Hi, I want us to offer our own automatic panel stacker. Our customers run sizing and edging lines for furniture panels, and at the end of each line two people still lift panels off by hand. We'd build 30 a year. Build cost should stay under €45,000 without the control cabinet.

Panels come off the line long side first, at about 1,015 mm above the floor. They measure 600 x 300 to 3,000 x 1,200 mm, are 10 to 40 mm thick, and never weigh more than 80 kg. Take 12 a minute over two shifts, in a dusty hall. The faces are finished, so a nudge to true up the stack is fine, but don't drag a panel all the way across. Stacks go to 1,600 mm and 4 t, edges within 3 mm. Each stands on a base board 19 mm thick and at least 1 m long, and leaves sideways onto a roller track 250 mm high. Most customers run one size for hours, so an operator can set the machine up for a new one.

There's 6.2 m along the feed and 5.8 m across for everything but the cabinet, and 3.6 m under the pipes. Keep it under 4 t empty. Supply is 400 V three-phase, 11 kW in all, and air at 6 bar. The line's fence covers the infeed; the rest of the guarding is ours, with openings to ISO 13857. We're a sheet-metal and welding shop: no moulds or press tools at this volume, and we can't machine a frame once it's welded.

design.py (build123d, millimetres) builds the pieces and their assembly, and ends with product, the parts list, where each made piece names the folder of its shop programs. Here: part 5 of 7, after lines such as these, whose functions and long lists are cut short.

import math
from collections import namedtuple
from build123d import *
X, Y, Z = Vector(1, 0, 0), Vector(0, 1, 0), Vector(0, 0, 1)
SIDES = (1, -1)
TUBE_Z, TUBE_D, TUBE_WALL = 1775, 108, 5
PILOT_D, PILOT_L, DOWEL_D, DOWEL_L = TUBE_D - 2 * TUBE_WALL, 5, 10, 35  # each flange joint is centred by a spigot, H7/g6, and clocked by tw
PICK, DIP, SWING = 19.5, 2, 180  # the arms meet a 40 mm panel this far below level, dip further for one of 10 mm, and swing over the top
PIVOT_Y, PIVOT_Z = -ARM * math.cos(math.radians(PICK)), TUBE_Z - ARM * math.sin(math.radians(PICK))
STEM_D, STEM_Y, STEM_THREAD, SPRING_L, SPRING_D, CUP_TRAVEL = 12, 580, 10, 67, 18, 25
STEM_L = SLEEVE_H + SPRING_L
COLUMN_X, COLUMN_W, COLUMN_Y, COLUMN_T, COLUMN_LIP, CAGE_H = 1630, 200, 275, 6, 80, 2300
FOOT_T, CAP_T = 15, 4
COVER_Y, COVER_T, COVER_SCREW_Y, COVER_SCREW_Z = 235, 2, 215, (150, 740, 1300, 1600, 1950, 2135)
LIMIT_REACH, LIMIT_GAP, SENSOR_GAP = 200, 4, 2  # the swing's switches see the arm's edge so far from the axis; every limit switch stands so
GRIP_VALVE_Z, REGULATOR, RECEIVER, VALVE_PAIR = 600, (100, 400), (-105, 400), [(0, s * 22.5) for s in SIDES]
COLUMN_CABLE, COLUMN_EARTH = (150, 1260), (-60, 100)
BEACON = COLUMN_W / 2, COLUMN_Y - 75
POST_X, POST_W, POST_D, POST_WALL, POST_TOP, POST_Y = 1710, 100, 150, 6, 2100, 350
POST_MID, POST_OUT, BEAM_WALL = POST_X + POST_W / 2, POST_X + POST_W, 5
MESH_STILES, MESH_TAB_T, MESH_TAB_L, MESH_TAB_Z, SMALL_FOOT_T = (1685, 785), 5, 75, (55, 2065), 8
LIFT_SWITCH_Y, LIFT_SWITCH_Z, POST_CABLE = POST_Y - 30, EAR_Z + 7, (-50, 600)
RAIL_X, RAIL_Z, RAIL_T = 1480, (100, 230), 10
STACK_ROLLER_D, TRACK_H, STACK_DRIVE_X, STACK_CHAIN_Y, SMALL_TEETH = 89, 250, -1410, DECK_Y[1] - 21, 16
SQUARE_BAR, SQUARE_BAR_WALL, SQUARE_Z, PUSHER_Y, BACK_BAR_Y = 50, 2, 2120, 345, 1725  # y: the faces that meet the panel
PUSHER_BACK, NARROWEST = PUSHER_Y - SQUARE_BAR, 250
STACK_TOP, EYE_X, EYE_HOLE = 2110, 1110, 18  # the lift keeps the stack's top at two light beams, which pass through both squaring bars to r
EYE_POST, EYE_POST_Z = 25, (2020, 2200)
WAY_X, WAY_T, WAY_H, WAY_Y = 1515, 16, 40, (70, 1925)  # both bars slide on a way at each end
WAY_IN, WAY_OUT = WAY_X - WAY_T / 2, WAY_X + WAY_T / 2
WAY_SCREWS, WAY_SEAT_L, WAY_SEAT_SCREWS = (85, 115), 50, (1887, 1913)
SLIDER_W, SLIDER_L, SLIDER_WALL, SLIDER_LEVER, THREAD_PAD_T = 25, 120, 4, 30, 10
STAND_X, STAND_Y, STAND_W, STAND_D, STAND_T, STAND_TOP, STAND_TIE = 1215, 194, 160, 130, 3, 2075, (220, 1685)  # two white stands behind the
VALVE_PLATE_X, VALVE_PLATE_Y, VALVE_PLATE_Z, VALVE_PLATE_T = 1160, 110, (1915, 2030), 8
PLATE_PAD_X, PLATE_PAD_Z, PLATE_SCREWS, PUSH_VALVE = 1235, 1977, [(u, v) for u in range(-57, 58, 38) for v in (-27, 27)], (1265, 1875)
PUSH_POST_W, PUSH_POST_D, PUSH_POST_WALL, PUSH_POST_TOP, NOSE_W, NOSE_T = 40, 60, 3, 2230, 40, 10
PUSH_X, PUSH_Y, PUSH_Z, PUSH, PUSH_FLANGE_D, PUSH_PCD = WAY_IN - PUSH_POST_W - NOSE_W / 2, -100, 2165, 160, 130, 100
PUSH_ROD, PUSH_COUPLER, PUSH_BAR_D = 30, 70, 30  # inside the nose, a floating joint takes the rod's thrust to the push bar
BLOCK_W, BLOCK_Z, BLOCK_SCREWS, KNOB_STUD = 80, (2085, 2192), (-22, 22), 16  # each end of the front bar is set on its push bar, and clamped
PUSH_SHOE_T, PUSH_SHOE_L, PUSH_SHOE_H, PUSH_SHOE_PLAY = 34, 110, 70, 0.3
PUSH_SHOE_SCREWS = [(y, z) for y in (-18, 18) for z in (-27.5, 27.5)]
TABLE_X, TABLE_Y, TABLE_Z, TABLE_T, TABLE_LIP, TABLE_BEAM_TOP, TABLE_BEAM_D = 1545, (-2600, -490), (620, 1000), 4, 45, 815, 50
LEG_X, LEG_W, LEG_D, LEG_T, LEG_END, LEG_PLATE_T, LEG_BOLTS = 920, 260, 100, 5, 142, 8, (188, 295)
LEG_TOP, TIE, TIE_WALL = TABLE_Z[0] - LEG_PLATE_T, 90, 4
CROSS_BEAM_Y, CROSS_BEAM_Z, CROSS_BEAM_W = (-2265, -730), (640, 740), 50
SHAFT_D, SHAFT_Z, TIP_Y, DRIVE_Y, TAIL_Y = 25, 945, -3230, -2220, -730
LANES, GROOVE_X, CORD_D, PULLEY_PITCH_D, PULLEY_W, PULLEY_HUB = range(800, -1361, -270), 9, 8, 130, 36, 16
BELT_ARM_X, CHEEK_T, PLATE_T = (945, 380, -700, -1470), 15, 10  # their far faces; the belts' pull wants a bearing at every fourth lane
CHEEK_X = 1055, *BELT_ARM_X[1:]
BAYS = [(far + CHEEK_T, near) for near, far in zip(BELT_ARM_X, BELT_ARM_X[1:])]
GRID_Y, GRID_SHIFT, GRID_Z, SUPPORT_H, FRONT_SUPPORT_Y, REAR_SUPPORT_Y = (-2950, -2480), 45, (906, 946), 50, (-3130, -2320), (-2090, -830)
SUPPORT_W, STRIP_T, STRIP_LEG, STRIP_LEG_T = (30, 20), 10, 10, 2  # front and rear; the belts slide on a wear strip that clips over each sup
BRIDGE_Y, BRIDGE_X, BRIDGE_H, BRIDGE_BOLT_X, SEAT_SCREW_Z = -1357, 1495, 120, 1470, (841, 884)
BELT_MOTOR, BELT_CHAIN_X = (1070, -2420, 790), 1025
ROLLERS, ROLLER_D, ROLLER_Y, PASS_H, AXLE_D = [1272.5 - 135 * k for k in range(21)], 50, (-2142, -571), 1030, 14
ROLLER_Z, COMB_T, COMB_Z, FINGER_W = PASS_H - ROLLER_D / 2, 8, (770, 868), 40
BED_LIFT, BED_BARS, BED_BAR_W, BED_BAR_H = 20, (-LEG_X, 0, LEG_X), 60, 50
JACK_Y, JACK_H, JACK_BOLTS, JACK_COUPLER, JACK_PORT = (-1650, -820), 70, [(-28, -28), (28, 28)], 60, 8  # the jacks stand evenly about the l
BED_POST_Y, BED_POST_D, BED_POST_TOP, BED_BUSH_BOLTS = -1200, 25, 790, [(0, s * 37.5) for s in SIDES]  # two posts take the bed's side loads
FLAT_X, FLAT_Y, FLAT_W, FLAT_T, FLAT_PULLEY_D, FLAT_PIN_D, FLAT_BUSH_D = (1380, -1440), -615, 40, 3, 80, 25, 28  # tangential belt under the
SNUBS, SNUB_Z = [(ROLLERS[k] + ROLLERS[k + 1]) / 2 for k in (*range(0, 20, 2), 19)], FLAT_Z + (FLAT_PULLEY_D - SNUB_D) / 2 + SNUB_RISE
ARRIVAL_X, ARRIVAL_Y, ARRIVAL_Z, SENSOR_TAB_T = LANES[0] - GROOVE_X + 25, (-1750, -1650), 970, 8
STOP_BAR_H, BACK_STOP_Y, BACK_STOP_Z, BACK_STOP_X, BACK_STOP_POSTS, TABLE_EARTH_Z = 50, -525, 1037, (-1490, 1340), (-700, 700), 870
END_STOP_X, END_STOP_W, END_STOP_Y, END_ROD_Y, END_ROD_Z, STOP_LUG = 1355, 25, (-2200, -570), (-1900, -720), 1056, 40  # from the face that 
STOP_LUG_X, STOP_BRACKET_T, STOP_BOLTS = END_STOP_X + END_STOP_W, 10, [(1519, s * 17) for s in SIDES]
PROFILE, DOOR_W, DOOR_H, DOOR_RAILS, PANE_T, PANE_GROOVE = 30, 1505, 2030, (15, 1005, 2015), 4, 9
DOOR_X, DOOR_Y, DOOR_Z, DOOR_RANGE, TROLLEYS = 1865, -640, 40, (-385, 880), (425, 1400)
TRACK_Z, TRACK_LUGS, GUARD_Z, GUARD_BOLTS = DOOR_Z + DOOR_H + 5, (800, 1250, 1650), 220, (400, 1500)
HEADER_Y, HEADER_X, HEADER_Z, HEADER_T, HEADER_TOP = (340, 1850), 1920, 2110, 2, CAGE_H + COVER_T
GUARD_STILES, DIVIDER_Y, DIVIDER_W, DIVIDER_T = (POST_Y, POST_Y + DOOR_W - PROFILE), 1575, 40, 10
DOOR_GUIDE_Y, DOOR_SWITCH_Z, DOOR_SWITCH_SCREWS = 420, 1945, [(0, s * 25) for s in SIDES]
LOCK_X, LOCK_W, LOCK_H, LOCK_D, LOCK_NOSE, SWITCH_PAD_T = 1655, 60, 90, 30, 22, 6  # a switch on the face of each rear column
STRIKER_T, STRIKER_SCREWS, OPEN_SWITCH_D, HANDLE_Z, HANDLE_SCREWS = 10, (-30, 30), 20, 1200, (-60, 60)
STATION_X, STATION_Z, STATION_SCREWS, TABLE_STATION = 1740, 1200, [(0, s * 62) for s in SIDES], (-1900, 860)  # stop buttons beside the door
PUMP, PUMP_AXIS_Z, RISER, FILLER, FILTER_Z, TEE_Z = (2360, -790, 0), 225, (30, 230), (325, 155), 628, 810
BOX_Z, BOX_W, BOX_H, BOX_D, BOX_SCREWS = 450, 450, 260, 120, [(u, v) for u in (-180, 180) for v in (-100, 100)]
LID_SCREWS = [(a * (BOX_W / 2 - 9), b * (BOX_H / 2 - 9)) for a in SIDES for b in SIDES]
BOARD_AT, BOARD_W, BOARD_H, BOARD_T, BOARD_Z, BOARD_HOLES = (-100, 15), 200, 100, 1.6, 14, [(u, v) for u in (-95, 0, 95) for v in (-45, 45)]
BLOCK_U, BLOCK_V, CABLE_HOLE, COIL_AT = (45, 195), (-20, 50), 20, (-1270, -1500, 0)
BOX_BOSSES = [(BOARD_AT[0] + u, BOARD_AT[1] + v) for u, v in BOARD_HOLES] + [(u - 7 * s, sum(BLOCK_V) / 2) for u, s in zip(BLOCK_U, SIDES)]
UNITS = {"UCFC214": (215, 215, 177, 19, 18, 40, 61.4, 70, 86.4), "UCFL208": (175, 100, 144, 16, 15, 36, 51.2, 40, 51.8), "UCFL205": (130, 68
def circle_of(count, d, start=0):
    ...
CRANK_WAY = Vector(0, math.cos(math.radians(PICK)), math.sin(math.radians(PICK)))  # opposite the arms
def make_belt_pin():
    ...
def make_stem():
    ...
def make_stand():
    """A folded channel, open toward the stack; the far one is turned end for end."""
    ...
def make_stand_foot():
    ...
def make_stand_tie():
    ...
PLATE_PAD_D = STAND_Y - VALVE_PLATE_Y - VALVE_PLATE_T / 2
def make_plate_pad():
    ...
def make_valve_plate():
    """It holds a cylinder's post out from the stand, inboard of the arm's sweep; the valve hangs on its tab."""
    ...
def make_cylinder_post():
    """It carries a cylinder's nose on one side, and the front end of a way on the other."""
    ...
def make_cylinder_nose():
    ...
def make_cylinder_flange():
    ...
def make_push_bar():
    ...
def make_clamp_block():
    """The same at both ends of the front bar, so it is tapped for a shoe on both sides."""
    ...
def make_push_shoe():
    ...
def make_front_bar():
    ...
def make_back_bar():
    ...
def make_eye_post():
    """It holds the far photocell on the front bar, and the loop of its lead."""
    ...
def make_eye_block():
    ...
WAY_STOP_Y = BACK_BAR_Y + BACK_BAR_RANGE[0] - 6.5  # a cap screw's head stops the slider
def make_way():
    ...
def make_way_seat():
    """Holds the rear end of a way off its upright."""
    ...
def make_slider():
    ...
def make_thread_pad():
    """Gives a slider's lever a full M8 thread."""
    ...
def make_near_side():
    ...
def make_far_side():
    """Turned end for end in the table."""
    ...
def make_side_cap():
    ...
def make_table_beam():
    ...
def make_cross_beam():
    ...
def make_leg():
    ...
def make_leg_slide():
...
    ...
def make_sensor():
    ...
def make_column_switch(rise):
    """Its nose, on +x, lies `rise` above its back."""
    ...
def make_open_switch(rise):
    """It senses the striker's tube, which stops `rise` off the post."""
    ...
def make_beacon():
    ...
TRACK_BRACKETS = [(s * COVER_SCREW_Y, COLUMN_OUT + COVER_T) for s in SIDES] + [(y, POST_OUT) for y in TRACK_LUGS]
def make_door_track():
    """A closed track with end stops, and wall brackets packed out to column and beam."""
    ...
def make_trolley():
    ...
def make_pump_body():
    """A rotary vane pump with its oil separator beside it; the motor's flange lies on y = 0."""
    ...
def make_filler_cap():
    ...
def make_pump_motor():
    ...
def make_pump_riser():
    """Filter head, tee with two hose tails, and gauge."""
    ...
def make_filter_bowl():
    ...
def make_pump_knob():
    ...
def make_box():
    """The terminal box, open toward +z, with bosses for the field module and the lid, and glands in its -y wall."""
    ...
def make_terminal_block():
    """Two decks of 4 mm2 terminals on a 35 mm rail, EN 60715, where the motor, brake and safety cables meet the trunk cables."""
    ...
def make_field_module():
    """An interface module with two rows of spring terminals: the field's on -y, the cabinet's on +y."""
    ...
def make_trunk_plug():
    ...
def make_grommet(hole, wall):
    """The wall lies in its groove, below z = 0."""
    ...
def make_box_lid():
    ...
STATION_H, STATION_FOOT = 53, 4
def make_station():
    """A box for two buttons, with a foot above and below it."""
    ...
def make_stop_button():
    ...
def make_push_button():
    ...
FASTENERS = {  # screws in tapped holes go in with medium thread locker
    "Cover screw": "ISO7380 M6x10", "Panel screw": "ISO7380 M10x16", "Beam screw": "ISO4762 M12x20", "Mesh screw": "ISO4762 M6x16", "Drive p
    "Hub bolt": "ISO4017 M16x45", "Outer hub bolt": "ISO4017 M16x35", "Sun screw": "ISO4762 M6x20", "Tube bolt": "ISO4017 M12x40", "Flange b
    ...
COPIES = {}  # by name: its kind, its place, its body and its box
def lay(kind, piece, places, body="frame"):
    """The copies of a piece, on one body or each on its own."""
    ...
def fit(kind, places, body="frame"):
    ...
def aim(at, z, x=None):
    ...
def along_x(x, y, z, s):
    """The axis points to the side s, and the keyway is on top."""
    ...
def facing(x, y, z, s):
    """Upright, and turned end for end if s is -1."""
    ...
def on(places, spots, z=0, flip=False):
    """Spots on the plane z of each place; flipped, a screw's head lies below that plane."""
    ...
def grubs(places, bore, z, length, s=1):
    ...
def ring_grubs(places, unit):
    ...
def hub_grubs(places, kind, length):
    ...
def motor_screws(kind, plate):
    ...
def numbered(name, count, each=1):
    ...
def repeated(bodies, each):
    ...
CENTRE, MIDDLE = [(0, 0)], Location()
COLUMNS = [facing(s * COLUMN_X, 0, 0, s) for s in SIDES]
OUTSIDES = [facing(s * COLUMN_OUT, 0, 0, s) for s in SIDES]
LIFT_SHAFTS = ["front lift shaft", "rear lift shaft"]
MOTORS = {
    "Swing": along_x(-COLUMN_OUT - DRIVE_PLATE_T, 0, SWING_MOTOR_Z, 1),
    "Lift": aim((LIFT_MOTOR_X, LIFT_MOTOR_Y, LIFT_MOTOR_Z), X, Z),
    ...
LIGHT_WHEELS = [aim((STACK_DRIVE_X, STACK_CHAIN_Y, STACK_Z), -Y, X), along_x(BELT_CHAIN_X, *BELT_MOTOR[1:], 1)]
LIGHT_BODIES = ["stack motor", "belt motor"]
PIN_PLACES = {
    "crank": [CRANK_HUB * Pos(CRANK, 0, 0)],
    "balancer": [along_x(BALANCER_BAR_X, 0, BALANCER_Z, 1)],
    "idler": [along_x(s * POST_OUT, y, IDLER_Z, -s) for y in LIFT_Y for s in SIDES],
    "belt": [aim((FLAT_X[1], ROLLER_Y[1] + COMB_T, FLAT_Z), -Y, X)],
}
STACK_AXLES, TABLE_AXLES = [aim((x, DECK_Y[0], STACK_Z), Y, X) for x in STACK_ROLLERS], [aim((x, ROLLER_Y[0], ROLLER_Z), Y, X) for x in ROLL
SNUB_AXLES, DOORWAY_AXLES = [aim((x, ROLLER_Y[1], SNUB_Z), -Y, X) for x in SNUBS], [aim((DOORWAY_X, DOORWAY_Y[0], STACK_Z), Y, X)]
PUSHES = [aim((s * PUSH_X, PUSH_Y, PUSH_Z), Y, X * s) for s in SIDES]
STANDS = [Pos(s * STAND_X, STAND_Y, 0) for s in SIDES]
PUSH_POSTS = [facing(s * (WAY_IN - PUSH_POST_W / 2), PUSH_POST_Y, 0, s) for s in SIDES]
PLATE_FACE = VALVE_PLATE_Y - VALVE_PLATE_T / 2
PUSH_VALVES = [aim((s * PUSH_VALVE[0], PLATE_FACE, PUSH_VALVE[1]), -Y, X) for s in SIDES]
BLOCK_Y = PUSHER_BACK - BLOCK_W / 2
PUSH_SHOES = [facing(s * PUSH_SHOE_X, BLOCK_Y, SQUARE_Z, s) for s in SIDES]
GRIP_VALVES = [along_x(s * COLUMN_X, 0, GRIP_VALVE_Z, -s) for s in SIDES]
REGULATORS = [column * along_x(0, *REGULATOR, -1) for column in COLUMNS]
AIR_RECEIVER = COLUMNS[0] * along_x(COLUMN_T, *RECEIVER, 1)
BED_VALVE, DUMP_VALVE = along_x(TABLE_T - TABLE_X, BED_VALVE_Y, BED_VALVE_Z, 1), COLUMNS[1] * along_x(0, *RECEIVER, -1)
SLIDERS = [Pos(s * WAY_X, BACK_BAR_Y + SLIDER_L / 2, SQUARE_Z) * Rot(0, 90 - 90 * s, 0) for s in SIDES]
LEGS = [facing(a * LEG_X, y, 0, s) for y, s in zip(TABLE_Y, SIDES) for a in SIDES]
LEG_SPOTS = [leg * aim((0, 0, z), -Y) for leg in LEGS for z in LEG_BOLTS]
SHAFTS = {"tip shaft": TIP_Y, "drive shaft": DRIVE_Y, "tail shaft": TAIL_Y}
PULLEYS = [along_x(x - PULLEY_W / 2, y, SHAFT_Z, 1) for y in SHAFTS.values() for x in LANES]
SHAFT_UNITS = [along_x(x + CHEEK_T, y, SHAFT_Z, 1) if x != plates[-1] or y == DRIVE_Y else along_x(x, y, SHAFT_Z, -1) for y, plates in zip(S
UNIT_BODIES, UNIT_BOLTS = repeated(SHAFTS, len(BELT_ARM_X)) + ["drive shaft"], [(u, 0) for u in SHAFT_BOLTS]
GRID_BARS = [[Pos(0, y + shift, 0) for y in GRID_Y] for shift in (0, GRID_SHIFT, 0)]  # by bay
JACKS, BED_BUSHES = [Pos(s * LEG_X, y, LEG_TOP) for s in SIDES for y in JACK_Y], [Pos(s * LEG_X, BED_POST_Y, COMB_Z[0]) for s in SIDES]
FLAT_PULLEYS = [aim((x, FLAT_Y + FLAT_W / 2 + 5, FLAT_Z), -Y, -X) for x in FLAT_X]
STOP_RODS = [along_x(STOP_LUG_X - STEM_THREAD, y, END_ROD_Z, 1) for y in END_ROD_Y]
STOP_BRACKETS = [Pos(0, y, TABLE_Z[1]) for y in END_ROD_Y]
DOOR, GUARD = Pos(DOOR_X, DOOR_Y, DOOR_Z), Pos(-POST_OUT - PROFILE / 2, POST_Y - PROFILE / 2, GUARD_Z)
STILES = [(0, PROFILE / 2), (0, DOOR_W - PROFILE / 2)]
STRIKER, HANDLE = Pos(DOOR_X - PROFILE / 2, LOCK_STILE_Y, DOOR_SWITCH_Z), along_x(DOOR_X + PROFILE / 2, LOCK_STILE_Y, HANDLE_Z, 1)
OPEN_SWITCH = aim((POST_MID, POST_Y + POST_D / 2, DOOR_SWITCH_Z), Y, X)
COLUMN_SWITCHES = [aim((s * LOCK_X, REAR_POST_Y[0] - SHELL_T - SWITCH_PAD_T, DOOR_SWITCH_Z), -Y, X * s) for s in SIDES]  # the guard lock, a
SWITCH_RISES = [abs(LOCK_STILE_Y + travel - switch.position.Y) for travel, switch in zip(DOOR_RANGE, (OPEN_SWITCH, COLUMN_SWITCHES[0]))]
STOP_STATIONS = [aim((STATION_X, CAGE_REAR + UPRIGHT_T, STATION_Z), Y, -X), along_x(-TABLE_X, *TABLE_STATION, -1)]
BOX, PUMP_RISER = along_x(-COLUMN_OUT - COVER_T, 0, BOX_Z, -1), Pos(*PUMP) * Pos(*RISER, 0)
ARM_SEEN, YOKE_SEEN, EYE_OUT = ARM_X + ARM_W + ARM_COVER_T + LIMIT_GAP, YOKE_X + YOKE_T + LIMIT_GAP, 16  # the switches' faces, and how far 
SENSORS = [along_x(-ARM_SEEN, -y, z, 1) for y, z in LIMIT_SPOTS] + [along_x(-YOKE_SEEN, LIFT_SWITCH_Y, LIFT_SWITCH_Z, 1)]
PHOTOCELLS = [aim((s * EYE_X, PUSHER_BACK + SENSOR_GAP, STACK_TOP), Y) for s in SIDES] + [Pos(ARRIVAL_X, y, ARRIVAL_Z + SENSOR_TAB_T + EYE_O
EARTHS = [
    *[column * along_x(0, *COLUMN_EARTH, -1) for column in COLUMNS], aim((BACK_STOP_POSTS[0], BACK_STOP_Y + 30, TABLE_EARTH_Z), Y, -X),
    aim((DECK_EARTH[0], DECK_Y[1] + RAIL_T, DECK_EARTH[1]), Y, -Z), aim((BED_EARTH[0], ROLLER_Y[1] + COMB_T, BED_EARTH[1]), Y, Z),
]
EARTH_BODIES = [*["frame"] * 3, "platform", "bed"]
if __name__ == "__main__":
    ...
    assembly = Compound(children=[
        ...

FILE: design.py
        *fit("Light grub", hub_grubs(LIGHT_WHEELS, "Light sprocket", 10), LIGHT_BODIES),  # Light grub
        *lay("Stack gearbox", make_gearbox("Stack"), [MOTORS["Stack"]], "platform"),  # Stack gearbox
        *lay("Stack output", make_output("Stack"), [MOTORS["Stack"]], "stack motor"),  # Stack output
        *lay("Stack motor", make_motor("Stack"), [MOTORS["Stack"] * motor_seat("Stack") * Rot(0, 0, 90)], "platform"),  # Stack motor
        *fit("Small motor screw", motor_screws("Stack", RAIL_T) + motor_screws("Roller", COMB_T) + motor_screws("Belt", PLATE_T), repeated(["platform", "bed", "frame"], 4)),  # Small motor screw

        *lay("Stand", make_stand(), [stand * Pos(0, 0, (SMALL_FOOT_T + STAND_TOP) / 2) * Rot(0, 90 - 90 * s, 0) for stand, s in zip(STANDS, SIDES)]),  # Stand
        *lay("Stand foot", make_stand_foot(), STANDS),  # Stand foot
        *lay("Stand tie", make_stand_tie(), [Pos(0, *STAND_TIE)]),  # Stand tie
        *lay("Plate pad", make_plate_pad(), [Pos(s * PLATE_PAD_X, STAND_Y - PLATE_PAD_D / 2, PLATE_PAD_Z) for s in SIDES]),  # Plate pad
        *lay("Valve plate", make_valve_plate(), [facing(0, VALVE_PLATE_Y, 0, s) for s in SIDES]),  # Valve plate
        *lay("Cylinder post", make_cylinder_post(), PUSH_POSTS),  # Cylinder post
        *lay("Post plug", make_tube_plug(PUSH_POST_W, PUSH_POST_D, PUSH_POST_WALL, PUSH_POST_WALL, 1.5), on(PUSH_POSTS, CENTRE, PUSH_POST_TOP)),  # Post plug
        *lay("Cylinder nose", make_cylinder_nose(), [Pos(s * PUSH_X, 0, PUSH_Z) for s in SIDES]),  # Cylinder nose
        *lay("Cylinder flange", make_cylinder_flange(), PUSHES),  # Cylinder flange
        *lay("Push cylinder", make_push_cylinder(), PUSHES),  # Push cylinder
        *fit("Cylinder screw", on(PUSHES, circle_of(4, PUSH_PCD, 45), -12, True)),  # Cylinder screw
        *lay("Push rod", make_push_rod(), PUSHES, "pusher"),  # Push rod
        *lay("Push coupler", make_coupler(16, 32, PUSH_COUPLER), on(PUSHES, CENTRE, PUSH_ROD + PUSH_COUPLER, True), "pusher"),  # Push coupler
        *lay("Push bar", make_push_bar(), on(PUSHES, CENTRE, PUSH_ROD + PUSH_COUPLER), "pusher"),  # Push bar
        *lay("Clamp block", make_clamp_block(), [Pos(s * PUSH_X, BLOCK_Y, 0) for s in SIDES], "pusher"),  # Clamp block
        *lay("Clamp knob", make_clamp_knob(), [Pos(s * PUSH_X, BLOCK_Y, PUSH_Z + PUSH_BAR_D / 2) for s in SIDES], "pusher"),  # Clamp knob
        *lay("Push shoe", make_push_shoe(), PUSH_SHOES, "pusher"),  # Push shoe
        *fit("Push shoe screw", [shoe * along_x(PUSH_SHOE_T, y, z, 1) for shoe in PUSH_SHOES for y, z in PUSH_SHOE_SCREWS], "pusher"),  # Push shoe screw
        *lay("Front bar", make_front_bar(), [Pos(0, PUSHER_Y - SQUARE_BAR / 2, SQUARE_Z)], "pusher"),  # Front bar
        *fit("Block screw", [aim((s * PUSH_X + x, PUSHER_BACK + SQUARE_BAR_WALL, SQUARE_Z), Y) for s in SIDES for x in BLOCK_SCREWS], "pusher"),  # Block screw
        *lay("Eye block", make_eye_block(), [Pos(EYE_X, PUSHER_BACK, 0)], "pusher"),  # Eye block
        *lay("Eye post", make_eye_post(), [Pos(-EYE_X, PUSHER_BACK, 0)], "pusher"),  # Eye post
        *lay("Push valve", make_valve(90, 70, 45, VALVE_PAIR), PUSH_VALVES),  # Push valve
        *lay("Grip valve", make_valve(110, 90, 80, VALVE_PAIR), GRIP_VALVES),  # Grip valve
        *lay("Bed valve", make_valve(60, 70, 45, VALVE_PAIR), [BED_VALVE * Rot(0, 0, 180)]),  # Bed valve
        *lay("Dump valve", make_valve(60, 70, 45, VALVE_PAIR), [DUMP_VALVE]),  # Dump valve
        *lay("Regulator", make_regulator(), REGULATORS),  # Regulator
        *fit("Valve screw", [aim((s * PLATE_PAD_X + u, PLATE_FACE, PLATE_PAD_Z + v), -Y) for s in SIDES for u, v in PLATE_SCREWS] + on(PUSH_VALVES, VALVE_PAIR, -VALVE_PLATE_T, True) + on([*GRIP_VALVES, *REGULATORS, AIR_RECEIVER, DUMP_VALVE], VALVE_PAIR, -COLUMN_T, True) + on([BED_VALVE], VALVE_PAIR, -TABLE_T, True)),  # Valve screw
        *lay("Way", make_way(), [Pos(s * WAY_X, 0, SQUARE_Z) for s in SIDES]),  # Way
        *fit("Way screw", [along_x(s * (WAY_IN - PUSH_POST_WALL), y, SQUARE_Z, -s) for s in SIDES for y in WAY_SCREWS]),  # Way screw
        *lay("Way seat", make_way_seat(), [facing(0, WAY_Y[1] - WAY_SEAT_L / 2, SQUARE_Z, s) for s in SIDES]),  # Way seat
        *fit("Way seat screw", [along_x(s * WAY_IN, y, SQUARE_Z, -s) for s in SIDES for y in WAY_SEAT_SCREWS]),  # Way seat screw
        *fit("Way stop", [aim((s * WAY_X, WAY_STOP_Y, SQUARE_Z - WAY_H / 2), -Z) for s in SIDES]),  # Way stop
        *lay("Back bar", make_back_bar(), [Pos(0, BACK_BAR_Y + SQUARE_BAR / 2, SQUARE_Z)], "back bar"),  # Back bar
        *lay("Slider", make_slider(), SLIDERS, "back bar"),  # Slider
        *lay("Thread pad", make_thread_pad(), [slider * along_x(-SLIDER_W / 2, SLIDER_LEVER, 0, -1) for slider in SLIDERS], "back bar"),  # Thread pad
        *lay("Bar lever", make_lever(8, 20, 63), [slider * aim((-WAY_T / 2, SLIDER_LEVER, 0), -X, Y) for slider in SLIDERS], "back bar"),  # Bar lever
        *lay("Reflector", make_reflector(), [aim((s * EYE_X, BACK_BAR_Y + SQUARE_BAR, STACK_TOP), Y) for s in SIDES], "back bar"),  # Reflector

        *lay("Near side", make_near_side(), [Pos(TABLE_X, 0, 0)]),  # Near side
        *lay("Far side", make_far_side(), [facing(-TABLE_X, sum(TABLE_Y), 0, -1)]),  # Far side
        *lay("Side cap", make_side_cap(), [facing(s * TABLE_X, y + b * TABLE_T / 2, sum(TABLE_Z) / 2, s) for s in SIDES for y, b in zip(TABLE_Y, SIDES)]),  # Side cap
        *lay("Table beam", make_table_beam(), [facing(0, y, 0, s) for y, s in zip(TABLE_Y, SIDES)]),  # Table beam
        *lay("Cross beam", make_cross_beam(), [Pos(0, y, sum(CROSS_BEAM_Z) / 2) for y in CROSS_BEAM_Y]),  # Cross beam
        *lay("Leg", make_leg(), LEGS),  # Leg
        *lay("Leg cap", make_leg_cap(), on(LEGS, CENTRE, LEG_TOP)),  # Leg cap
        *lay("Leg slide", make_leg_slide(), on(LEGS, [(0, LEG_T)])),  # Leg slide
        *lay("Leg foot", make_leg_foot(), LEGS),  # Leg foot
        *fit("Leg bolt", LEG_SPOTS),  # Leg bolt
        *fit("Leg nut", on(LEG_SPOTS, CENTRE, -2 * LEG_T, True)),  # Leg nut
        *lay("Leg tie", make_leg_tie(), [Pos(s * LEG_X, 0, LEG_TOP - TIE / 2) for s in SIDES]),  # Leg tie
        *lay("Belt arm", make_belt_arm(), [Pos(x, 0, 0) for x in (BELT_ARM_X[0], BELT_ARM_X[-1])]),  # Belt arm
        *lay("Inner belt arm", make_inner_belt_arm(), [Pos(x, 0, 0) for x in BELT_ARM_X[1:-1]]),  # Inner belt arm
        *lay("Tail cheek", make_tail_cheek(), [Pos(x, 0, 0) for x in CHEEK_X]),  # Tail cheek
        *lay("Motor plate", make_motor_plate(), [Pos(BELT_MOTOR[0] - PLATE_T, 0, 0)]),  # Motor plate
        *lay("Tip shaft", make_tip_shaft(), [along_x(SHAFT_ENDS[0], TIP_Y, SHAFT_Z, 1)], "tip shaft"),  # Tip shaft
        *lay("Drive shaft", make_drive_shaft(), [along_x(SHAFT_ENDS[0], DRIVE_Y, SHAFT_Z, 1)], "drive shaft"),  # Drive shaft
        *lay("Tail shaft", make_tail_shaft(), [along_x(SHAFT_ENDS[0], TAIL_Y, SHAFT_Z, 1)], "tail shaft"),  # Tail shaft
        *lay("Pinned sprocket", make_pinned_sprocket(), [along_x(BELT_CHAIN_X, DRIVE_Y, SHAFT_Z, 1)], "drive shaft"),  # Pinned sprocket
        *lay("Spring pin", make_spring_pin(), [Pos(BELT_PIN_X, DRIVE_Y, SHAFT_Z)], "drive shaft"),  # Spring pin
        *lay("Shaft bearing", make_unit_housing("UCFL205"), SHAFT_UNITS),  # Shaft bearing
        *lay("Shaft bearing ring", make_unit_ring("UCFL205"), SHAFT_UNITS, UNIT_BODIES),  # Shaft bearing ring
        *fit("Small grub", ring_grubs(SHAFT_UNITS, "UCFL205"), UNIT_BODIES),  # Small grub
        *fit("Bearing bolt", on(SHAFT_UNITS[:-1], UNIT_BOLTS, UNITS["UCFL205"][4])),  # Bearing bolt
        *fit("Side bearing bolt", on(SHAFT_UNITS[-1:], UNIT_BOLTS, UNITS["UCFL205"][4])),  # Side bearing bolt
        *fit("Side bearing nut", on(SHAFT_UNITS[-1:], UNIT_BOLTS, -TABLE_T, True)),  # Side bearing nut
        *lay("Pulley", make_pulley(), PULLEYS, repeated(SHAFTS, len(LANES))),  # Pulley
        *fit("Pulley grub", grubs([pulley * Rot(0, 0, 90) for pulley in PULLEYS], SHAFT_D, PULLEY_SCREW_Z, 12), repeated(SHAFTS, len(LANES))),  # Pulley grub
        *lay("Front belt", make_round_belt(DRIVE_Y - TIP_Y), [Pos(x + GROOVE_X, TIP_Y, SHAFT_Z) for x in LANES]),  # Front belt
        *lay("Rear belt", make_round_belt(TAIL_Y - DRIVE_Y), [Pos(x - GROOVE_X, DRIVE_Y, SHAFT_Z) for x in LANES]),  # Rear belt
        *lay("Belt gearbox", make_gearbox("Belt"), [MOTORS["Belt"]]),  # Belt gearbox
        *lay("Belt output", make_output("Belt"), [MOTORS["Belt"]], "belt motor"),  # Belt output
        *lay("Belt motor", make_motor("Belt"), [MOTORS["Belt"] * motor_seat("Belt")]),  # Belt motor
        *lay("Belt chain", make_chain("08B-1", SMALL_TEETH, DRIVE_Y - BELT_MOTOR[1], SHAFT_Z - BELT_MOTOR[2], SMALL_TEETH), [Pos(BELT_CHAIN_X, *BELT_MOTOR[1:])]),  # Belt chain
        *lay("Near grid bar", make_near_grid_bar(), GRID_BARS[0]),  # Near grid bar
        *lay("Middle grid bar", make_middle_grid_bar(), GRID_BARS[1]),  # Middle grid bar
        *lay("Far grid bar", make_far_grid_bar(), GRID_BARS[2]),  # Far grid bar
        *fit("Grid screw", [bar * along_x(x - s * CHEEK_T, 0, sum(GRID_Z) / 2, -s) for bay, bars in zip(BAYS, GRID_BARS) for x, s in zip(bay, SIDES) for bar in bars]),  # Grid screw
        *lay("Front support", make_front_support(), [Pos(x + GROOVE_X, 0, GRID_Z[1] + SUPPORT_H / 2) for x in LANES]),  # Front support
        *lay("Support plug", make_tube_plug(SUPPORT_W[0], SUPPORT_H, 2, 2, 1), [aim((x + GROOVE_X, y, GRID_Z[1] + SUPPORT_H / 2), Y * -s, X) for x in LANES for y, s in zip(FRONT_SUPPORT_Y, SIDES)]),  # Support plug
        *lay("Rear support", make_rear_support(), [Pos(x - GROOVE_X, 0, GRID_Z[1] + SUPPORT_H / 2) for x in LANES]),  # Rear support
        *lay("Front strip", make_wear_strip(FRONT_SUPPORT_Y, SUPPORT_W[0]), [Pos(x + GROOVE_X, 0, GRID_Z[1] + SUPPORT_H) for x in LANES]),  # Front strip
        *lay("Rear strip", make_wear_strip(REAR_SUPPORT_Y, SUPPORT_W[1]), [Pos(x - GROOVE_X, 0, GRID_Z[1] + SUPPORT_H) for x in LANES]),  # Rear strip
        *lay("Sensor tab", make_sensor_tab(), [Pos(ARRIVAL_X, y, ARRIVAL_Z) for y in ARRIVAL_Y]),  # Sensor tab
        *lay("Bridge", make_bridge(), [Pos(0, BRIDGE_Y, BRIDGE_Z + BRIDGE_H / 2)]),  # Bridge
        *lay("Bridge seat", make_bridge_seat(), [facing(s * (TABLE_X - TABLE_T), BRIDGE_Y, BRIDGE_Z - SEAT_T, -s) for s in SIDES]),  # Bridge seat

        *fit("Seat screw", [along_x(s * TABLE_X, BRIDGE_Y, z, s) for s in SIDES for z in SEAT_SCREW_Z]),  # Seat screw
        *fit("Bridge screw", [Pos(s * BRIDGE_BOLT_X, BRIDGE_Y + y, BRIDGE_Z + 3) for s in SIDES for y in (-22, 22)]),  # Bridge screw
        *lay("Jack", make_jack_barrel(), JACKS),  # Jack
        *lay("Jack rod", make_jack_rod(), JACKS, "bed"),  # Jack rod
        *fit("Jack screw", on(JACKS, JACK_BOLTS, -TIE_WALL, True)),  # Jack screw
        *lay("Jack coupler", make_coupler(10, 26, JACK_COUPLER), on(JACKS, CENTRE, JACK_ROD), "bed"),  # Jack coupler
        *fit("Bed screw", on(JACKS, CENTRE, JACK_ROD + JACK_COUPLER + 3), "bed"),  # Bed screw
        *lay("Bed post", make_bed_post(), [Pos(s * LEG_X, BED_POST_Y, LEG_TOP - TIE) for s in SIDES]),  # Bed post
        *lay("Bed bush", make_bed_bush(), BED_BUSHES, "bed"),  # Bed bush
        *fit("Bush screw", on(BED_BUSHES, BED_BUSH_BOLTS, 3), "bed"),  # Bush screw
        *lay("Bed bar", make_bed_bar(), [Pos(x, 0, COMB_Z[0] + BED_BAR_H / 2) for x in BED_BARS], "bed"),  # Bed bar
        *lay("Front comb", make_front_comb(), [Pos(0, ROLLER_Y[0] - COMB_T, 0)], "bed"),  # Front comb
        *lay("Rear comb", make_rear_comb(), [Pos(0, ROLLER_Y[1], 0)], "bed"),  # Rear comb
        *lay("Snub axle", make_snub_axle(), SNUB_AXLES, "bed"),  # Snub axle
        *lay("Snub roller", make_snub_roller(), SNUB_AXLES, numbered("snub", len(SNUBS))),  # Snub roller
        *lay("Belt pin", make_belt_pin(), PIN_PLACES["belt"], "bed"),  # Belt pin
        *lay("Flat pulley", make_flat_pulley(), FLAT_PULLEYS[:1], "roller motor"),  # Flat pulley
        *fit("Flat pulley grub", grubs(FLAT_PULLEYS[:1], SHAFT_D, FLAT_W / 2 + 5, 20), "roller motor"),  # Flat pulley grub
        *lay("Flat idler", make_flat_idler(), FLAT_PULLEYS[1:], "flat idler"),  # Flat idler
        *lay("Idler bush", make_bush(FLAT_PIN_D + 0.02, FLAT_BUSH_D, FLAT_W + 10), FLAT_PULLEYS[1:], "flat idler"),  # Idler bush
        *lay("Flat belt", make_flat_belt(), [Pos(0, FLAT_Y, 0)], "bed"),  # Flat belt
        *lay("Roller gearbox", make_gearbox("Roller"), [MOTORS["Roller"]], "bed"),  # Roller gearbox
        *lay("Roller output", make_output("Roller"), [MOTORS["Roller"]], "roller motor"),  # Roller output
        *lay("Roller motor", make_motor("Roller"), [MOTORS["Roller"] * motor_seat("Roller")], "bed"),  # Roller motor
        *lay("Table axle", make_roller_axle(ROLLER_L, AXLE_D, 8), TABLE_AXLES, "bed"),  # Table axle
        *lay("Table roller", make_plain_roller(ROLLER_D, ROLLER_L, 1.5, AXLE_D), TABLE_AXLES, numbered("roller", len(ROLLERS))),  # Table roller
        *fit("Roller screw", on(TABLE_AXLES + SNUB_AXLES, CENTRE, -COMB_T, True) + on(TABLE_AXLES, CENTRE, ROLLER_L + COMB_T), "bed"),  # Roller screw
        *lay("Back stop", make_back_stop(), [Pos(0, BACK_STOP_Y, BACK_STOP_Z)]),  # Back stop
        *lay("Stop plug", make_tube_plug(40, STOP_BAR_H, 3, 3, 1.5), [along_x(x, BACK_STOP_Y, BACK_STOP_Z, -s) for x, s in zip(BACK_STOP_X, SIDES)]),  # Stop plug
        *lay("Stop post", make_stop_post(), [Pos(x, BACK_STOP_Y + 20, 0) for x in BACK_STOP_POSTS]),  # Stop post
        *fit("Stop screw", [aim((x, BACK_STOP_Y + 17, BACK_STOP_Z), -Y) for x in BACK_STOP_POSTS]),  # Stop screw
        *lay("Stop bracket", make_stop_bracket(), STOP_BRACKETS),  # Stop bracket
        *fit("Bracket screw", on(STOP_BRACKETS, STOP_BOLTS, STOP_BRACKET_T)),  # Bracket screw
        *fit("Bracket nut", on(STOP_BRACKETS, STOP_BOLTS, -TABLE_T, True)),  # Bracket nut
        *lay("Stop lug", make_stop_lug(), [Pos(STOP_LUG_X, y, END_ROD_Z) for y in END_ROD_Y]),  # Stop lug
        *lay("Stop rod", make_stem(), STOP_RODS, "end stop"),  # Stop rod
        *lay("Stop nut", make_flange_nut(), on(STOP_RODS, CENTRE, STEM_THREAD - END_STOP_WALL, True) + on(STOP_RODS, CENTRE, STEM_THREAD + STEM_L), "end stop"),  # Stop nut
        *lay("End stop", make_end_stop(), [Pos(END_STOP_X + END_STOP_W / 2, 0, END_ROD_Z)], "end stop"),  # End stop
        *lay("Stop lever", make_lever(8, 20, 63), [Pos(STOP_LUG_X + STOP_LUG / 2, y, END_ROD_Z + STEM_D / 2) for y in END_ROD_Y]),  # Stop lever

        *lay("Door stile", make_door_stile(), on([DOOR], STILES[:1]), "door"),  # Door stile
        *lay("Lock stile", make_lock_stile(), on([DOOR], STILES[1:]), "door"),  # Lock stile
        *lay("Striker", make_striker(), [STRIKER], "door"),  # Striker
        *lay("Striker tube", make_striker_tube(), [STRIKER * along_x(-STRIKER_T, 0, 0, -1)], "door"),  # Striker tube
        *lay("Handle", make_handle(), [HANDLE], "door"),  # Handle
        *fit("Stile screw", [STRIKER * along_x(PROFILE, 0, z, 1) for z in STRIKER_SCREWS] + on([HANDLE], [(0, v) for v in HANDLE_SCREWS], -PROFILE, True), "door"),  # Stile screw
        *lay("Guard stile", make_guard_stile(), on([GUARD], STILES)),  # Guard stile
        *lay("Door rail", make_door_rail(), [DOOR * Pos(0, 0, z) for z in DOOR_RAILS[:2]] + [GUARD * Pos(0, 0, DOOR_RAILS[0])], ["door"] * 2 + ["frame"]),  # Door rail
        *lay("Guard rail", make_guard_rail(), [GUARD * Pos(0, 0, z) for z in DOOR_RAILS[1:]]),  # Guard rail
        *lay("Divider", make_divider(), on([GUARD], [(-PROFILE / 2, DIVIDER_AT)])),  # Divider
        *lay("Door head", make_door_head(), [DOOR * Pos(0, 0, DOOR_RAILS[2])], "door"),  # Door head
        *lay("Lower pane", make_lower_pane(), [DOOR, GUARD], ["door", "frame"]),  # Lower pane
        *lay("Upper pane", make_upper_pane(), [DOOR, GUARD], ["door", "frame"]),  # Upper pane
        *fit("Frame screw", [frame * aim((0, y, z), Y * s) for frame in (DOOR, GUARD) for y, s in zip((DOOR_W, 0), SIDES) for z in DOOR_RAILS], repeated(["door", "frame"], 6)),  # Frame screw
        *fit("Guard screw", [along_x(-POST_OUT - 2.5, y, GUARD_Z + z, -1) for y in GUARD_STILES for z in GUARD_BOLTS] + [GUARD * along_x(2.5 - PROFILE / 2, DIVIDER_AT, z, 1) for z in DOOR_RAILS[1:]]),  # Guard screw
        *lay("Door track", make_door_track(), [Pos(DOOR_X, 0, TRACK_Z)]),  # Door track
        *lay("Trolley", make_trolley(), [Pos(DOOR_X, DOOR_Y + y, TRACK_Z) for y in TROLLEYS], "door"),  # Trolley
        *fit("Track screw", [along_x(wall + 6, y, COVER_SCREW_Z[-1], 1) for y, wall in TRACK_BRACKETS]),  # Track screw
        *lay("Door guide", make_door_guide(), [Pos(DOOR_X + PROFILE / 2 + 2, DOOR_GUIDE_Y, 0)]),  # Door guide
        *lay("Header", make_header(), [Pos(HEADER_X, 0, 0)]),  # Header
        *lay("Header end", make_header_end(), [Pos(HEADER_X, y, 0) for y in (HEADER_Y[0], HEADER_Y[1] - HEADER_T)]),  # Header end

        *lay("Open switch", make_open_switch(SWITCH_RISES[0]), [OPEN_SWITCH]),  # Open switch
        *lay("Door switch", make_column_switch(SWITCH_RISES[1]), COLUMN_SWITCHES[:1]),  # Door switch
        *lay("High switch", make_column_switch(SWITCH_RISES[1]), COLUMN_SWITCHES[1:]),  # High switch
        *fit("Lock screw", on(COLUMN_SWITCHES, DOOR_SWITCH_SCREWS, LOCK_D)),  # Lock screw
        *fit("Switch screw", on([OPEN_SWITCH], DOOR_SWITCH_SCREWS, OPEN_SWITCH_D)),  # Switch screw
        *lay("Station", make_station(), STOP_STATIONS),  # Station
        *lay("Stop button", make_stop_button(), on(STOP_STATIONS, [(0, 24)], STATION_H)),  # Stop button
        *lay("Push button", make_push_button(), on(STOP_STATIONS, [(0, -24)], STATION_H)),  # Push button
        *fit("Station screw", on(STOP_STATIONS, STATION_SCREWS, STATION_FOOT)),  # Station screw
        *lay("Limit switch", make_sensor(), SENSORS),  # Limit switch
        *lay("Photocell", make_sensor(), PHOTOCELLS[:2], "pusher"),  # Photocell
        *lay("Arrival cell", make_sensor(), PHOTOCELLS[2:]),  # Arrival cell
        *fit("Sensor nut", on(SENSORS[:2], CENTRE, ARM_SEEN - COLUMN_X) + on(SENSORS[2:], CENTRE, YOKE_SEEN - POST_X) + on(PHOTOCELLS[2:], CENTRE, -EYE_OUT) + on(PHOTOCELLS[:2], CENTRE, -SENSOR_GAP - EYE_POST, True), ["frame"] * 5 + ["pusher"] * 2),  # Sensor nut
        *lay("Earth lug", make_earth_lug(), EARTHS, EARTH_BODIES),  # Earth lug
        *fit("Earth screw", on(EARTHS, CENTRE, LUG_T), EARTH_BODIES),  # Earth screw
        *lay("Beacon", make_beacon(), on(COLUMNS[1:], [BEACON], CAGE_H)),  # Beacon
        *lay("Panel nut", make_panel_nut(), on(COLUMNS[1:], [BEACON], CAGE_H - CAP_T, True)),  # Panel nut
        *lay("Terminal box", make_box(), [BOX]),  # Terminal box
        *lay("Terminal block", make_terminal_block(), [BOX]),  # Terminal block
        *fit("Box screw", on([BOX], BOX_SCREWS, 4)),  # Box screw
        *fit("Box nut", on([BOX], BOX_SCREWS, -COVER_T, True)),  # Box nut
        *lay("Cover grommet", make_grommet(CABLE_HOLE, COVER_T), [OUTSIDES[1] * along_x(COVER_T, *COLUMN_CABLE, 1)]),  # Cover grommet
        *lay("Post grommet", make_grommet(CABLE_HOLE, POST_WALL), [along_x(-POST_OUT, POST_Y + POST_CABLE[0], POST_CABLE[1], -1)]),  # Post grommet
        *lay("Trunk plug", make_trunk_plug(), [Pos(*COIL_AT) * Pos(0, 130 * k, 0) for k in (-1, 0, 1)]),  # Trunk plug
        *lay("Box lid", make_box_lid(), on([BOX], CENTRE, BOX_D)),  # Box lid
        *fit("Lid screw", on([BOX], LID_SCREWS, BOX_D + 4)),  # Lid screw
        *lay("Field module", make_field_module(), on([BOX], [BOARD_AT], BOARD_Z)),  # Field module
        *fit("Board screw", on([BOX], BOX_BOSSES, BOARD_Z + BOARD_T)),  # Board screw
        *lay("Pump", make_pump_body(), [Pos(*PUMP)]),  # Pump
        *lay("Filler cap", make_filler_cap(), on([Pos(*PUMP)], [FILLER])),  # Filler cap
        *lay("Pump motor", make_pump_motor(), [aim(Vector(PUMP) + Z * PUMP_AXIS_Z, -Y, X)]),  # Pump motor
        *lay("Pump riser", make_pump_riser(), [PUMP_RISER]),  # Pump riser
        *lay("Filter bowl", make_filter_bowl(), [PUMP_RISER * along_x(38, 0, FILTER_Z, 1)]),  # Filter bowl
        *lay("Pump knob", make_pump_knob(), [PUMP_RISER * Pos(0, 0, 875), PUMP_RISER * along_x(236, 0, FILTER_Z, 1)]),  # Pump knob
    ])

    def each(*kinds, side=0):
        """The copies of some kinds; with a side, only those on it."""
        return [name for kind in kinds for name, copy in COPIES.items() if copy.kind == kind and side * copy.box.center().X >= 0]

    def touch(a, b):
        a, b = COPIES[a].box, COPIES[b].box
        return all(low <= high + 0.3 for pair in (zip(a.min, b.max), zip(b.min, a.max)) for low, high in pair)

    def joined(how, *chains):
        """Joins the copies of a kind to those of the following kinds that they meet."""
        return [[a, b, how] for first, *others in chains for a in each(first) for b in each(*others) if touch(a, b) and COPIES[a].body == COPIES[b].body]

    def xyz(v):
        return [round(c, 3) for c in v]

    def place(name):
        return COPIES[name].place.position

    def put(way, travel, *copies):
        return [{"put": list(copies), "from": xyz(way), "travel": travel}]

    def bring(way, travel, *kinds, side=0):
        """One step for each kind."""
        return [step for kind in kinds for step in put(way, travel, *each(kind, side=side))]

    def along(travel, copies, s=1):
        """Each copy goes in along its own axis, like a screw."""
        ways = {name: xyz(COPIES[name].place.z_axis.direction * s) for name in copies}
        return [step for way in sorted({tuple(way) for way in ways.values()}) for step in put(way, travel, *[name for name in copies if tuple(ways[name]) == way])]

    def screw(copies):
        return along(12 + max(int((FASTENERS.get(COPIES[name].kind, "") + "x10").split("x")[1]) for name in copies), copies)

    def singly(travel, copies):
        return [step for name in copies for step in along(travel, [name])]

    def tucked(copies, *path, **more):
        return [{"put": list(copies), "path": [xyz(move) for move in path], **more}]

    def turn(at, axis, angle):
        return {"at": xyz(at), "axis": xyz(axis), "angle": angle}

    def at(kind, *hosts):
        """The copies of a kind that touch any of the hosts."""
        return [name for name in each(kind) if any(touch(name, host) for host in hosts)]

    def of(body, *kinds):
        return [name for name in each(*kinds) if COPIES[name].body == body]

    def group(name, steps, *path, **more):
        return [{"group": name, "steps": steps}, *tucked(["@" + name], *path, **more)]

    def closed(*kinds):
        """Chains are closed with a connecting link, and belts are welded or spliced, once they lie on their wheels."""
        return [{"put": [name], "in_place": "threaded"} for name in each(*kinds)]

    def unit(way, travel, *kinds, side=0):
        return put(way, travel, *each(*kinds, side=side))

    def keyed(keys):
        return [step for name in keys for step in put(COPIES[name].place.y_axis.direction, 30, name)]

    def fastened(kind, *hosts):
        return screw(at(kind, *hosts))

    def washed(kind, *hosts):
        return singly(60, at("Washer", *hosts) + at(kind, *hosts))

    def sensed(copies):
        return along(60, copies) + along(30, at("Sensor nut", *copies))

    def earthed(body):
        return along(30, of(body, "Earth lug")) + screw(of(body, "Earth screw"))

    def side_frame(s):
        inward = X * -s
        return [
            *bring(Z, 50, "Column foot", "Column", side=s),
            *(bring(Z, 1500, "Balancer bar") + bring(X, 250, "Balancer pin") + bring(Z, 500, "Buffer shelf") + bring(Z, 100, "Door guide") if s > 0 else bring(Z, 1600, "Nut bar", "Short nut bar")),
            *bring(Z, 50, "Column cap", side=s), *bring(Z, 50, "Post", side=s), *bring(Z, 250, "Side beam", side=s), *bring(-Z, 50, "Rear post", "Post foot", side=s),
            *bring(Y, 50, "Beam end", side=s), *bring(inward, 200, "Post sleeve", "Rear sleeve", "Guide bar", "Lift stop", "Idler pin", "Panel lug", side=s), *put(Z, 100, *at("Bearing pad", *each("Column foot", "Post foot", side=s))),
            *bring(inward, 60, "Post bush", side=s),
        ]

    def lift_shaft(k):
        """It goes in through its far sprocket and the far post."""
        body = LIFT_SHAFTS[k]
        rings, (near, far) = of(body, "Pillow ring"), of(body, "Lift sprocket")
        steps = [
            *put(Z, 100, *of(body, "Lift tube")), *put(X, 100, *of(body, "Lift stub")), *put(-X, 100, *of(body, "Lift drive stub")),
            *put(X, 200, rings[0], f"Pillow block-{3 * k + 1}"), *put(-X, 550, rings[1], f"Pillow block-{3 * k + 2}"),
            *keyed(of(body, "Lift key")), *put(X, 100, near), *fastened("Large grub", *rings[:2]),
        ]
        return [*put(Z, 200, far), *group(body, steps, X * 500, Z * 300), *fastened("Pinion grub", near, far)]

    def rear_column(s):
        """The shell slides on from the side, the far one along the lift shaft; the upright comes from behind."""
        side = ("Near", "Far")[s < 0]
        return [
            *group(f"{side.lower()} shell", [*bring(Z, 50, f"{side} shell"), *bring(-Y, 30, "Switch pad", side=s), *(bring(-X, 30, "Guard pad") if s < 0 else [])], X * 480 * s),
            *group(f"{side.lower()} upright", [*bring(Z, 50, f"{side} upright"), *bring(X * -s, 30, "Way seat", side=s)], Y * 200), *screw(each("Shell screw", side=s)),
        ]

    def cylinder_post(s):
        steps = [
            *bring(Z, 50, "Cylinder post", side=s), *bring(X * -s, 60, "Cylinder nose", "Valve plate", side=s), *bring(-Y, 50, "Cylinder flange", side=s), *along(30, each("Post plug", side=s)),
            *bring(-Y, 60, "Push valve", side=s), *fastened("Valve screw", *each("Push valve", side=s)),
        ]
        return [*group(f"cylinder post {s}", steps, Y * -6, Z * 500), *fastened("Valve screw", *each("Plate pad", side=s))]

    def push_cylinder(s):
        return group(f"push cylinder {s}", [*unit(Z, 50, "Push cylinder", "Push rod", side=s), *bring(Y, 50, "Push coupler", "Push bar", side=s)], Y * -450)

    def bearings(*numbers):
        return [f"Shaft {part}-{k}" for k in numbers for part in ("bearing", "bearing ring")]

    def grid(bay):
        first, second = each(f"{bay} grid bar")
        return group(f"{bay.lower()} grid", [*put(Z, 50, first), *put(Z, 50, *at("Front support", first)), *put(-Z, 50, second), *along(30, at("Support plug", *at("Front support", first)))], Z * 200)

    def gearmotor(kind):
        return [name for name in each(*[f"{kind} {part}" for part in ("gearbox", "output", "motor", "brake")])]

    def arm(s):
        kind, tip = ("Near arm", "Far arm")[s < 0], Vector(0, PIVOT_Y, PIVOT_Z - TUBE_Z).normalized()
        shaft = [*unit(Z, 50, "Balancer stub", "Stub shaft", side=s), *bring(X * s, 400, "Stub flange", side=s)]
        return [*bring(Z, 50, kind), *group(f"stub {s}", shaft, X * 150 * s), *bring(tip, 50, "Arm tip plate", side=s), *bring(-tip, 50, "Arm root plate", side=s), *along(30, each("Hose grommet", side=s))]

    def half_tube(s):
        middle, end = each("Spigot flange", "Tube flange", side=s)
        return [*bring(Z, 50, "Half tube", side=s), *put(X * -s, 50, middle), *put(X * s, 50, end)]

    def cup_bar(body):
        return [
            *put(Z, 50, *of(body, "Cup bar")), *along(30, of(body, "Cup bar plug")), *along(30, of(body, "Cup"), -1), *along(30, of(body, "Feed fitting")), *along(30, of(body, "Stem")),
            *put(Z, 220, *of(body, "Stem sleeve")), *put(Z, 220, *at("Stem spring", *of(body, "Stem"))),
        ]

    def framed(name, body, stiles, *path, more=()):
        rails = of(body, "Door rail", "Door head", "Guard rail")
        panes = of(body, "Lower pane", "Upper pane")
        steps = [*put(Z, 50, rails[0]), *put(Z, 50, panes[0]), *put(Z, 50, rails[1]), *put(Z, 50, panes[1]), *put(Z, 50, rails[2]), *put(-Y, 50, stiles[0]), *put(Y, 50, stiles[1]), *screw(of(body, "Frame screw")), *more]
        return group(name, steps, *path)

    order = [
        {"group": "far frame", "steps": side_frame(-1)}, {"put": ["@far frame"]}, *sensed(each("Limit switch")[2:]), *along(30, each("Post grommet")),
        *lift_shaft(0), *lift_shaft(1), *group("near frame", side_frame(1), X * 45, Y * -2400),
        *washed("Pillow bolt", *[f"Pillow block-{k}" for k in (1, 2, 4, 5)]),
        *[step for s in SIDES for step in tucked(each("Guide shoe", side=s), X * -20 * s, Z * 200)],
        *group("platform", [
            *put(Z, 50, "Deck beam-1"), *bring(Y, 50, "Deck tie"), *put(Y, 50, "Deck beam-2"), *put(X, 50, "Yoke-1"), *put(-X, 50, "Yoke-2"), *bring(-Y, 50, "Front roller rail"), *bring(Y, 50, "Rear roller rail"), *bring(Z, 100, "Chain guide"),
            *bring(Y, 100, "Switch flag", "Corner link", "Corner arm", "Rear ear"), *[step for s in SIDES for step in bring(X * -s, 60, "Chain anchor", side=s)], *singly(100, each("Plunger")[2:]),
            *unit(Z, 150, "Stack axle", "Stack roller"), *screw(of("platform", "Stack roller bolt")),
            *earthed("platform"), *put(Y, 100, *gearmotor("Stack")), *screw(of("platform", "Small motor screw")), *put(-Y, 50, "Light sprocket-1"), *screw(["Light grub-1"]), *closed("Stack chain"),
        ], Z * 350, Y * 2000), *bring(Z, 200, "Shoe shim"), *[step for s in SIDES for step in tucked(each("Shoe screw", side=s), X * -45 * s, Z * 400)], *singly(100, each("Plunger")[:2]),
        *[step for s in SIDES for step in bring(X * -s, 80, "Idler", side=s)], *along(30, at("Keeper", *each("Idler pin"))), *fastened("Keeper screw", *each("Idler pin")), *closed("Lift chain"),
        *rear_column(1), *rear_column(-1), *bring(Z, 200, "Beam cover"), *fastened("Cover screw", "Beam cover-2"),
        *keyed(each("Lift drive key")), *bring(-X, 200, "Lift drive sprocket"), *fastened("Hub grub", *each("Lift drive sprocket")),
        *[step for k in (1, 2) for step in group(f"bearing foot {k}", [*put(Z, 50, f"Bearing foot-{k}"), *put(Z, 50, f"Bearing pad-{3 * k}")], X * -250)],
        *put(-X, 250, "Pillow block-3", "Pillow ring-3", "Pillow block-6", "Pillow ring-6"), *washed("Pillow bolt", "Pillow block-3", "Pillow block-6"), *fastened("Large grub", "Pillow ring-3", "Pillow ring-6"),
        *group("lift drive", [
            *bring(Z, 50, "Lift motor bracket"), *put(-X, 200, *gearmotor("Lift")), *along(60, at("Washer", "Lift motor bracket-1")), *fastened("Large motor bolt", "Lift gearbox-1"),
            *put(X, 150, "Lift pinion-1"), *put(X, 150, "Lift pinion-2"), *fastened("Pinion grub", *each("Lift pinion")),
        ], X * -400), *closed("Lift drive chain"), *bring(Z, 550, "Front hood", "Rear hood"), *screw(each("Hood screw")),
        *bring(-Y, 200, "Front panel"), *screw(each("Panel screw")),
        *along(60, each("Sun hub")), *along(30, each("Sun sprocket")), *screw(each("Sun screw")),
        *[step for k, s in enumerate(SIDES, 1) for step in put(X * s, 250, f"Swing bearing-{k}", f"Swing bearing ring-{k}")], *washed("Hub bolt", "Swing bearing-1", "Swing bearing-2"), *sensed(each("Limit switch")[:2]),
        *group("near arm", arm(1), X * -300), *group("far arm", arm(-1), X * 400),
        *group("tube", [*half_tube(1), *group("far tube", half_tube(-1), X * -50), *along(50, each("Dowel")[:2]), *singly(65, each("Flange bolt", "Flange nut"))], X * (PILOT_L + 1), Z * 700,
               aside={name: xyz(X * 2 * (PILOT_L + 1)) for name in each("Near arm", "Balancer stub", "Stub flange", "Arm tip plate", "Arm root plate", "Hose grommet", side=1)}),
        *along(50, each("Dowel")[2:], -1), *singly(65, each("Tube bolt")), *fastened("Large grub", "Swing bearing ring-1", "Swing bearing ring-2"),
        *[step for name, s in zip(each("Buffer"), SIDES) for step in tucked([name], Z * -25, Y * -90 * s, X * 250)],
        *bring(-X, 250, "Swing wheel"), *group("crank", [*bring(Z, 50, "Crank"), *bring(X, 80, "Crank pin", "Crank hub")], X * 200, turn=turn((0, 0, TUBE_Z), X, DIP - 90)), *along(250, each("Hub lock")),
        *group("swing drive", [
            *bring(Z, 50, "Drive plate"), *put(-X, 200, *gearmotor("Swing")), *fastened("Large motor bolt", "Swing gearbox-1"), *bring(X, 100, "Swing pinion"), *fastened("Pinion grub", "Swing pinion-1"),
        ], X * -250), *washed("Drive plate bolt", "Drive plate-1"), *closed("Swing chain"),
        *group("outer bearing", [*bring(Z, 50, "Bearing plate"), *put(-X, 50, "Swing bearing-3", "Swing bearing ring-3"), *washed("Outer hub bolt", "Swing bearing-3")], X * -150),
        *washed("Drive plate bolt", "Bearing plate-1"), *fastened("Large grub", "Swing bearing ring-3"),
        *unit(X, 200, "Balancer barrel", "Balancer rod"), *along(30, ["Keeper-1", "Keeper-2"]), *screw(["Keeper screw-1", "Keeper screw-2"]),
        *[step for s in SIDES for step in [
            *unit(X * -s, 80, "Tip bearing", "Tip bearing ring", side=s), *screw(each("Tip bolt", side=s)), *screw(each("Tip nut", side=s)),
            *group(f"journal {s}", [*bring(Z, 50, "Journal plate", side=s), *bring(X * s, 50, "Journal", side=s)], X * -250 * s), *screw(each("Medium grub", side=s)),
            *bring(X * s, 100, "Tip sprocket", "Tip lock", side=s),
        ]], *closed("Levelling chain"), *bring(-CRANK_WAY, 220, "Arm cover"), *screw(each("Arm screw")),
        *group("stands", [*bring(Z, 50, "Stand tie"), *put(X, 50, "Stand-1"), *put(-X, 50, "Stand-2"), *bring(-Z, 30, "Stand foot"), *bring(-Y, 30, "Plate pad")], Z * 2400), *cylinder_post(1), *cylinder_post(-1),
        *group("squaring bars", [
            *bring(Z, 50, "Back bar"), *put(X, 50, "Slider-1"), *put(-X, 50, "Slider-2"), *along(30, each("Thread pad")), *along(30, each("Reflector")), *bring(-Y, 400, "Way"), *screw(each("Way stop")), *along(40, each("Bar lever")),
            *group("pusher", [
                *bring(Z, 50, "Front bar"), *bring(-Y, 30, "Eye block", "Eye post", "Clamp block"), *along(70, each("Block screw")), *put(X, 30, "Push shoe-1"), *put(-X, 30, "Push shoe-2"), *screw(each("Push shoe screw")),
                *along(60, each("Photocell"), -1), *along(30, of("pusher", "Sensor nut")),
            ], Y * -300),
        ], Z * 400), *along(160, each("Way screw")), *screw(each("Way seat screw")),
        *push_cylinder(1), *push_cylinder(-1), *singly(32, each("Cylinder screw")), *along(30, each("Clamp knob")),
        *group("rear beam", [*bring(Z, 50, "Rear beam"), *along(30, each("Beam plug"))], Y * 150), *screw(each("Beam screw")),
        *along(100, each("Grip valve", "Regulator", "Dump valve")), *fastened("Valve screw", *each("Grip valve", "Regulator", "Dump valve")), *along(250, each("Receiver")), *fastened("Valve screw", "Receiver-1"),
        *group("conveyor", [
            *bring(Z, 50, "Near side"), *bring(-X, 100, "Cross beam", "Far side"), *bring(-Y, 50, "Motor plate"), *put(-Y, 80, "Table beam-1"), *put(Y, 80, "Table beam-2"), *put(-Y, 50, "Side cap-1", "Side cap-3"), *put(Y, 50, "Side cap-2", "Side cap-4"),
            *bring(-Z, 50, "Leg cap", "Leg"), *bring(-Z, 500, "Leg tie", "Bed post"), *bring(Z, 400, "Belt arm", "Inner belt arm", "Tail cheek", "Stop post"),
            *[step for k in range(1, 5) for step in group(f"foot {k}", [*put(Z, 50, f"Leg foot-{k}"), *put(Z, 50, f"Leg slide-{k}")], Z * -300)], *screw(each("Leg bolt")), *singly(150, each("Leg nut")),
            *bring(X, 80, "Bed valve"), *fastened("Valve screw", "Bed valve-1"), *unit(Z, 450, "Jack", "Jack rod"), *along(120, each("Jack screw")), *along(30, each("Jack coupler")),
            *tucked(gearmotor("Belt"), X * 52.5, Z * 400), *screw(of("frame", "Small motor screw")), *put(-X, 45, "Light sprocket-2"), *screw(["Light grub-2"]),
            *group("roller bed", [
                *bring(Z, 50, "Front comb"), *bring(Y, 50, "Bed bar", "Rear comb"), *bring(-Y, 100, "Belt pin"), *bring(-Z, 50, "Bed bush"), *along(75, each("Bush screw")), *unit(-Y, 100, "Snub axle", "Snub roller"), *fastened("Roller screw", *each("Snub axle")),
                *earthed("bed"), *put(Y, 100, *gearmotor("Roller")), *screw(of("bed", "Small motor screw")),
                *bring(-Y, 80, "Flat pulley"), *group("flat idler", [*bring(Z, 50, "Flat idler"), *along(60, each("Idler bush"))], Y * -80), *screw(each("Flat pulley grub")), *along(30, of("bed", "Keeper")), *screw(of("bed", "Keeper screw")), *closed("Flat belt"),
            ], Z * 400), *along(95, each("Bed screw")),
            *[step for s in SIDES for step in bring(X * -s, 120, "Bridge seat", side=s)], *screw(each("Seat screw")),
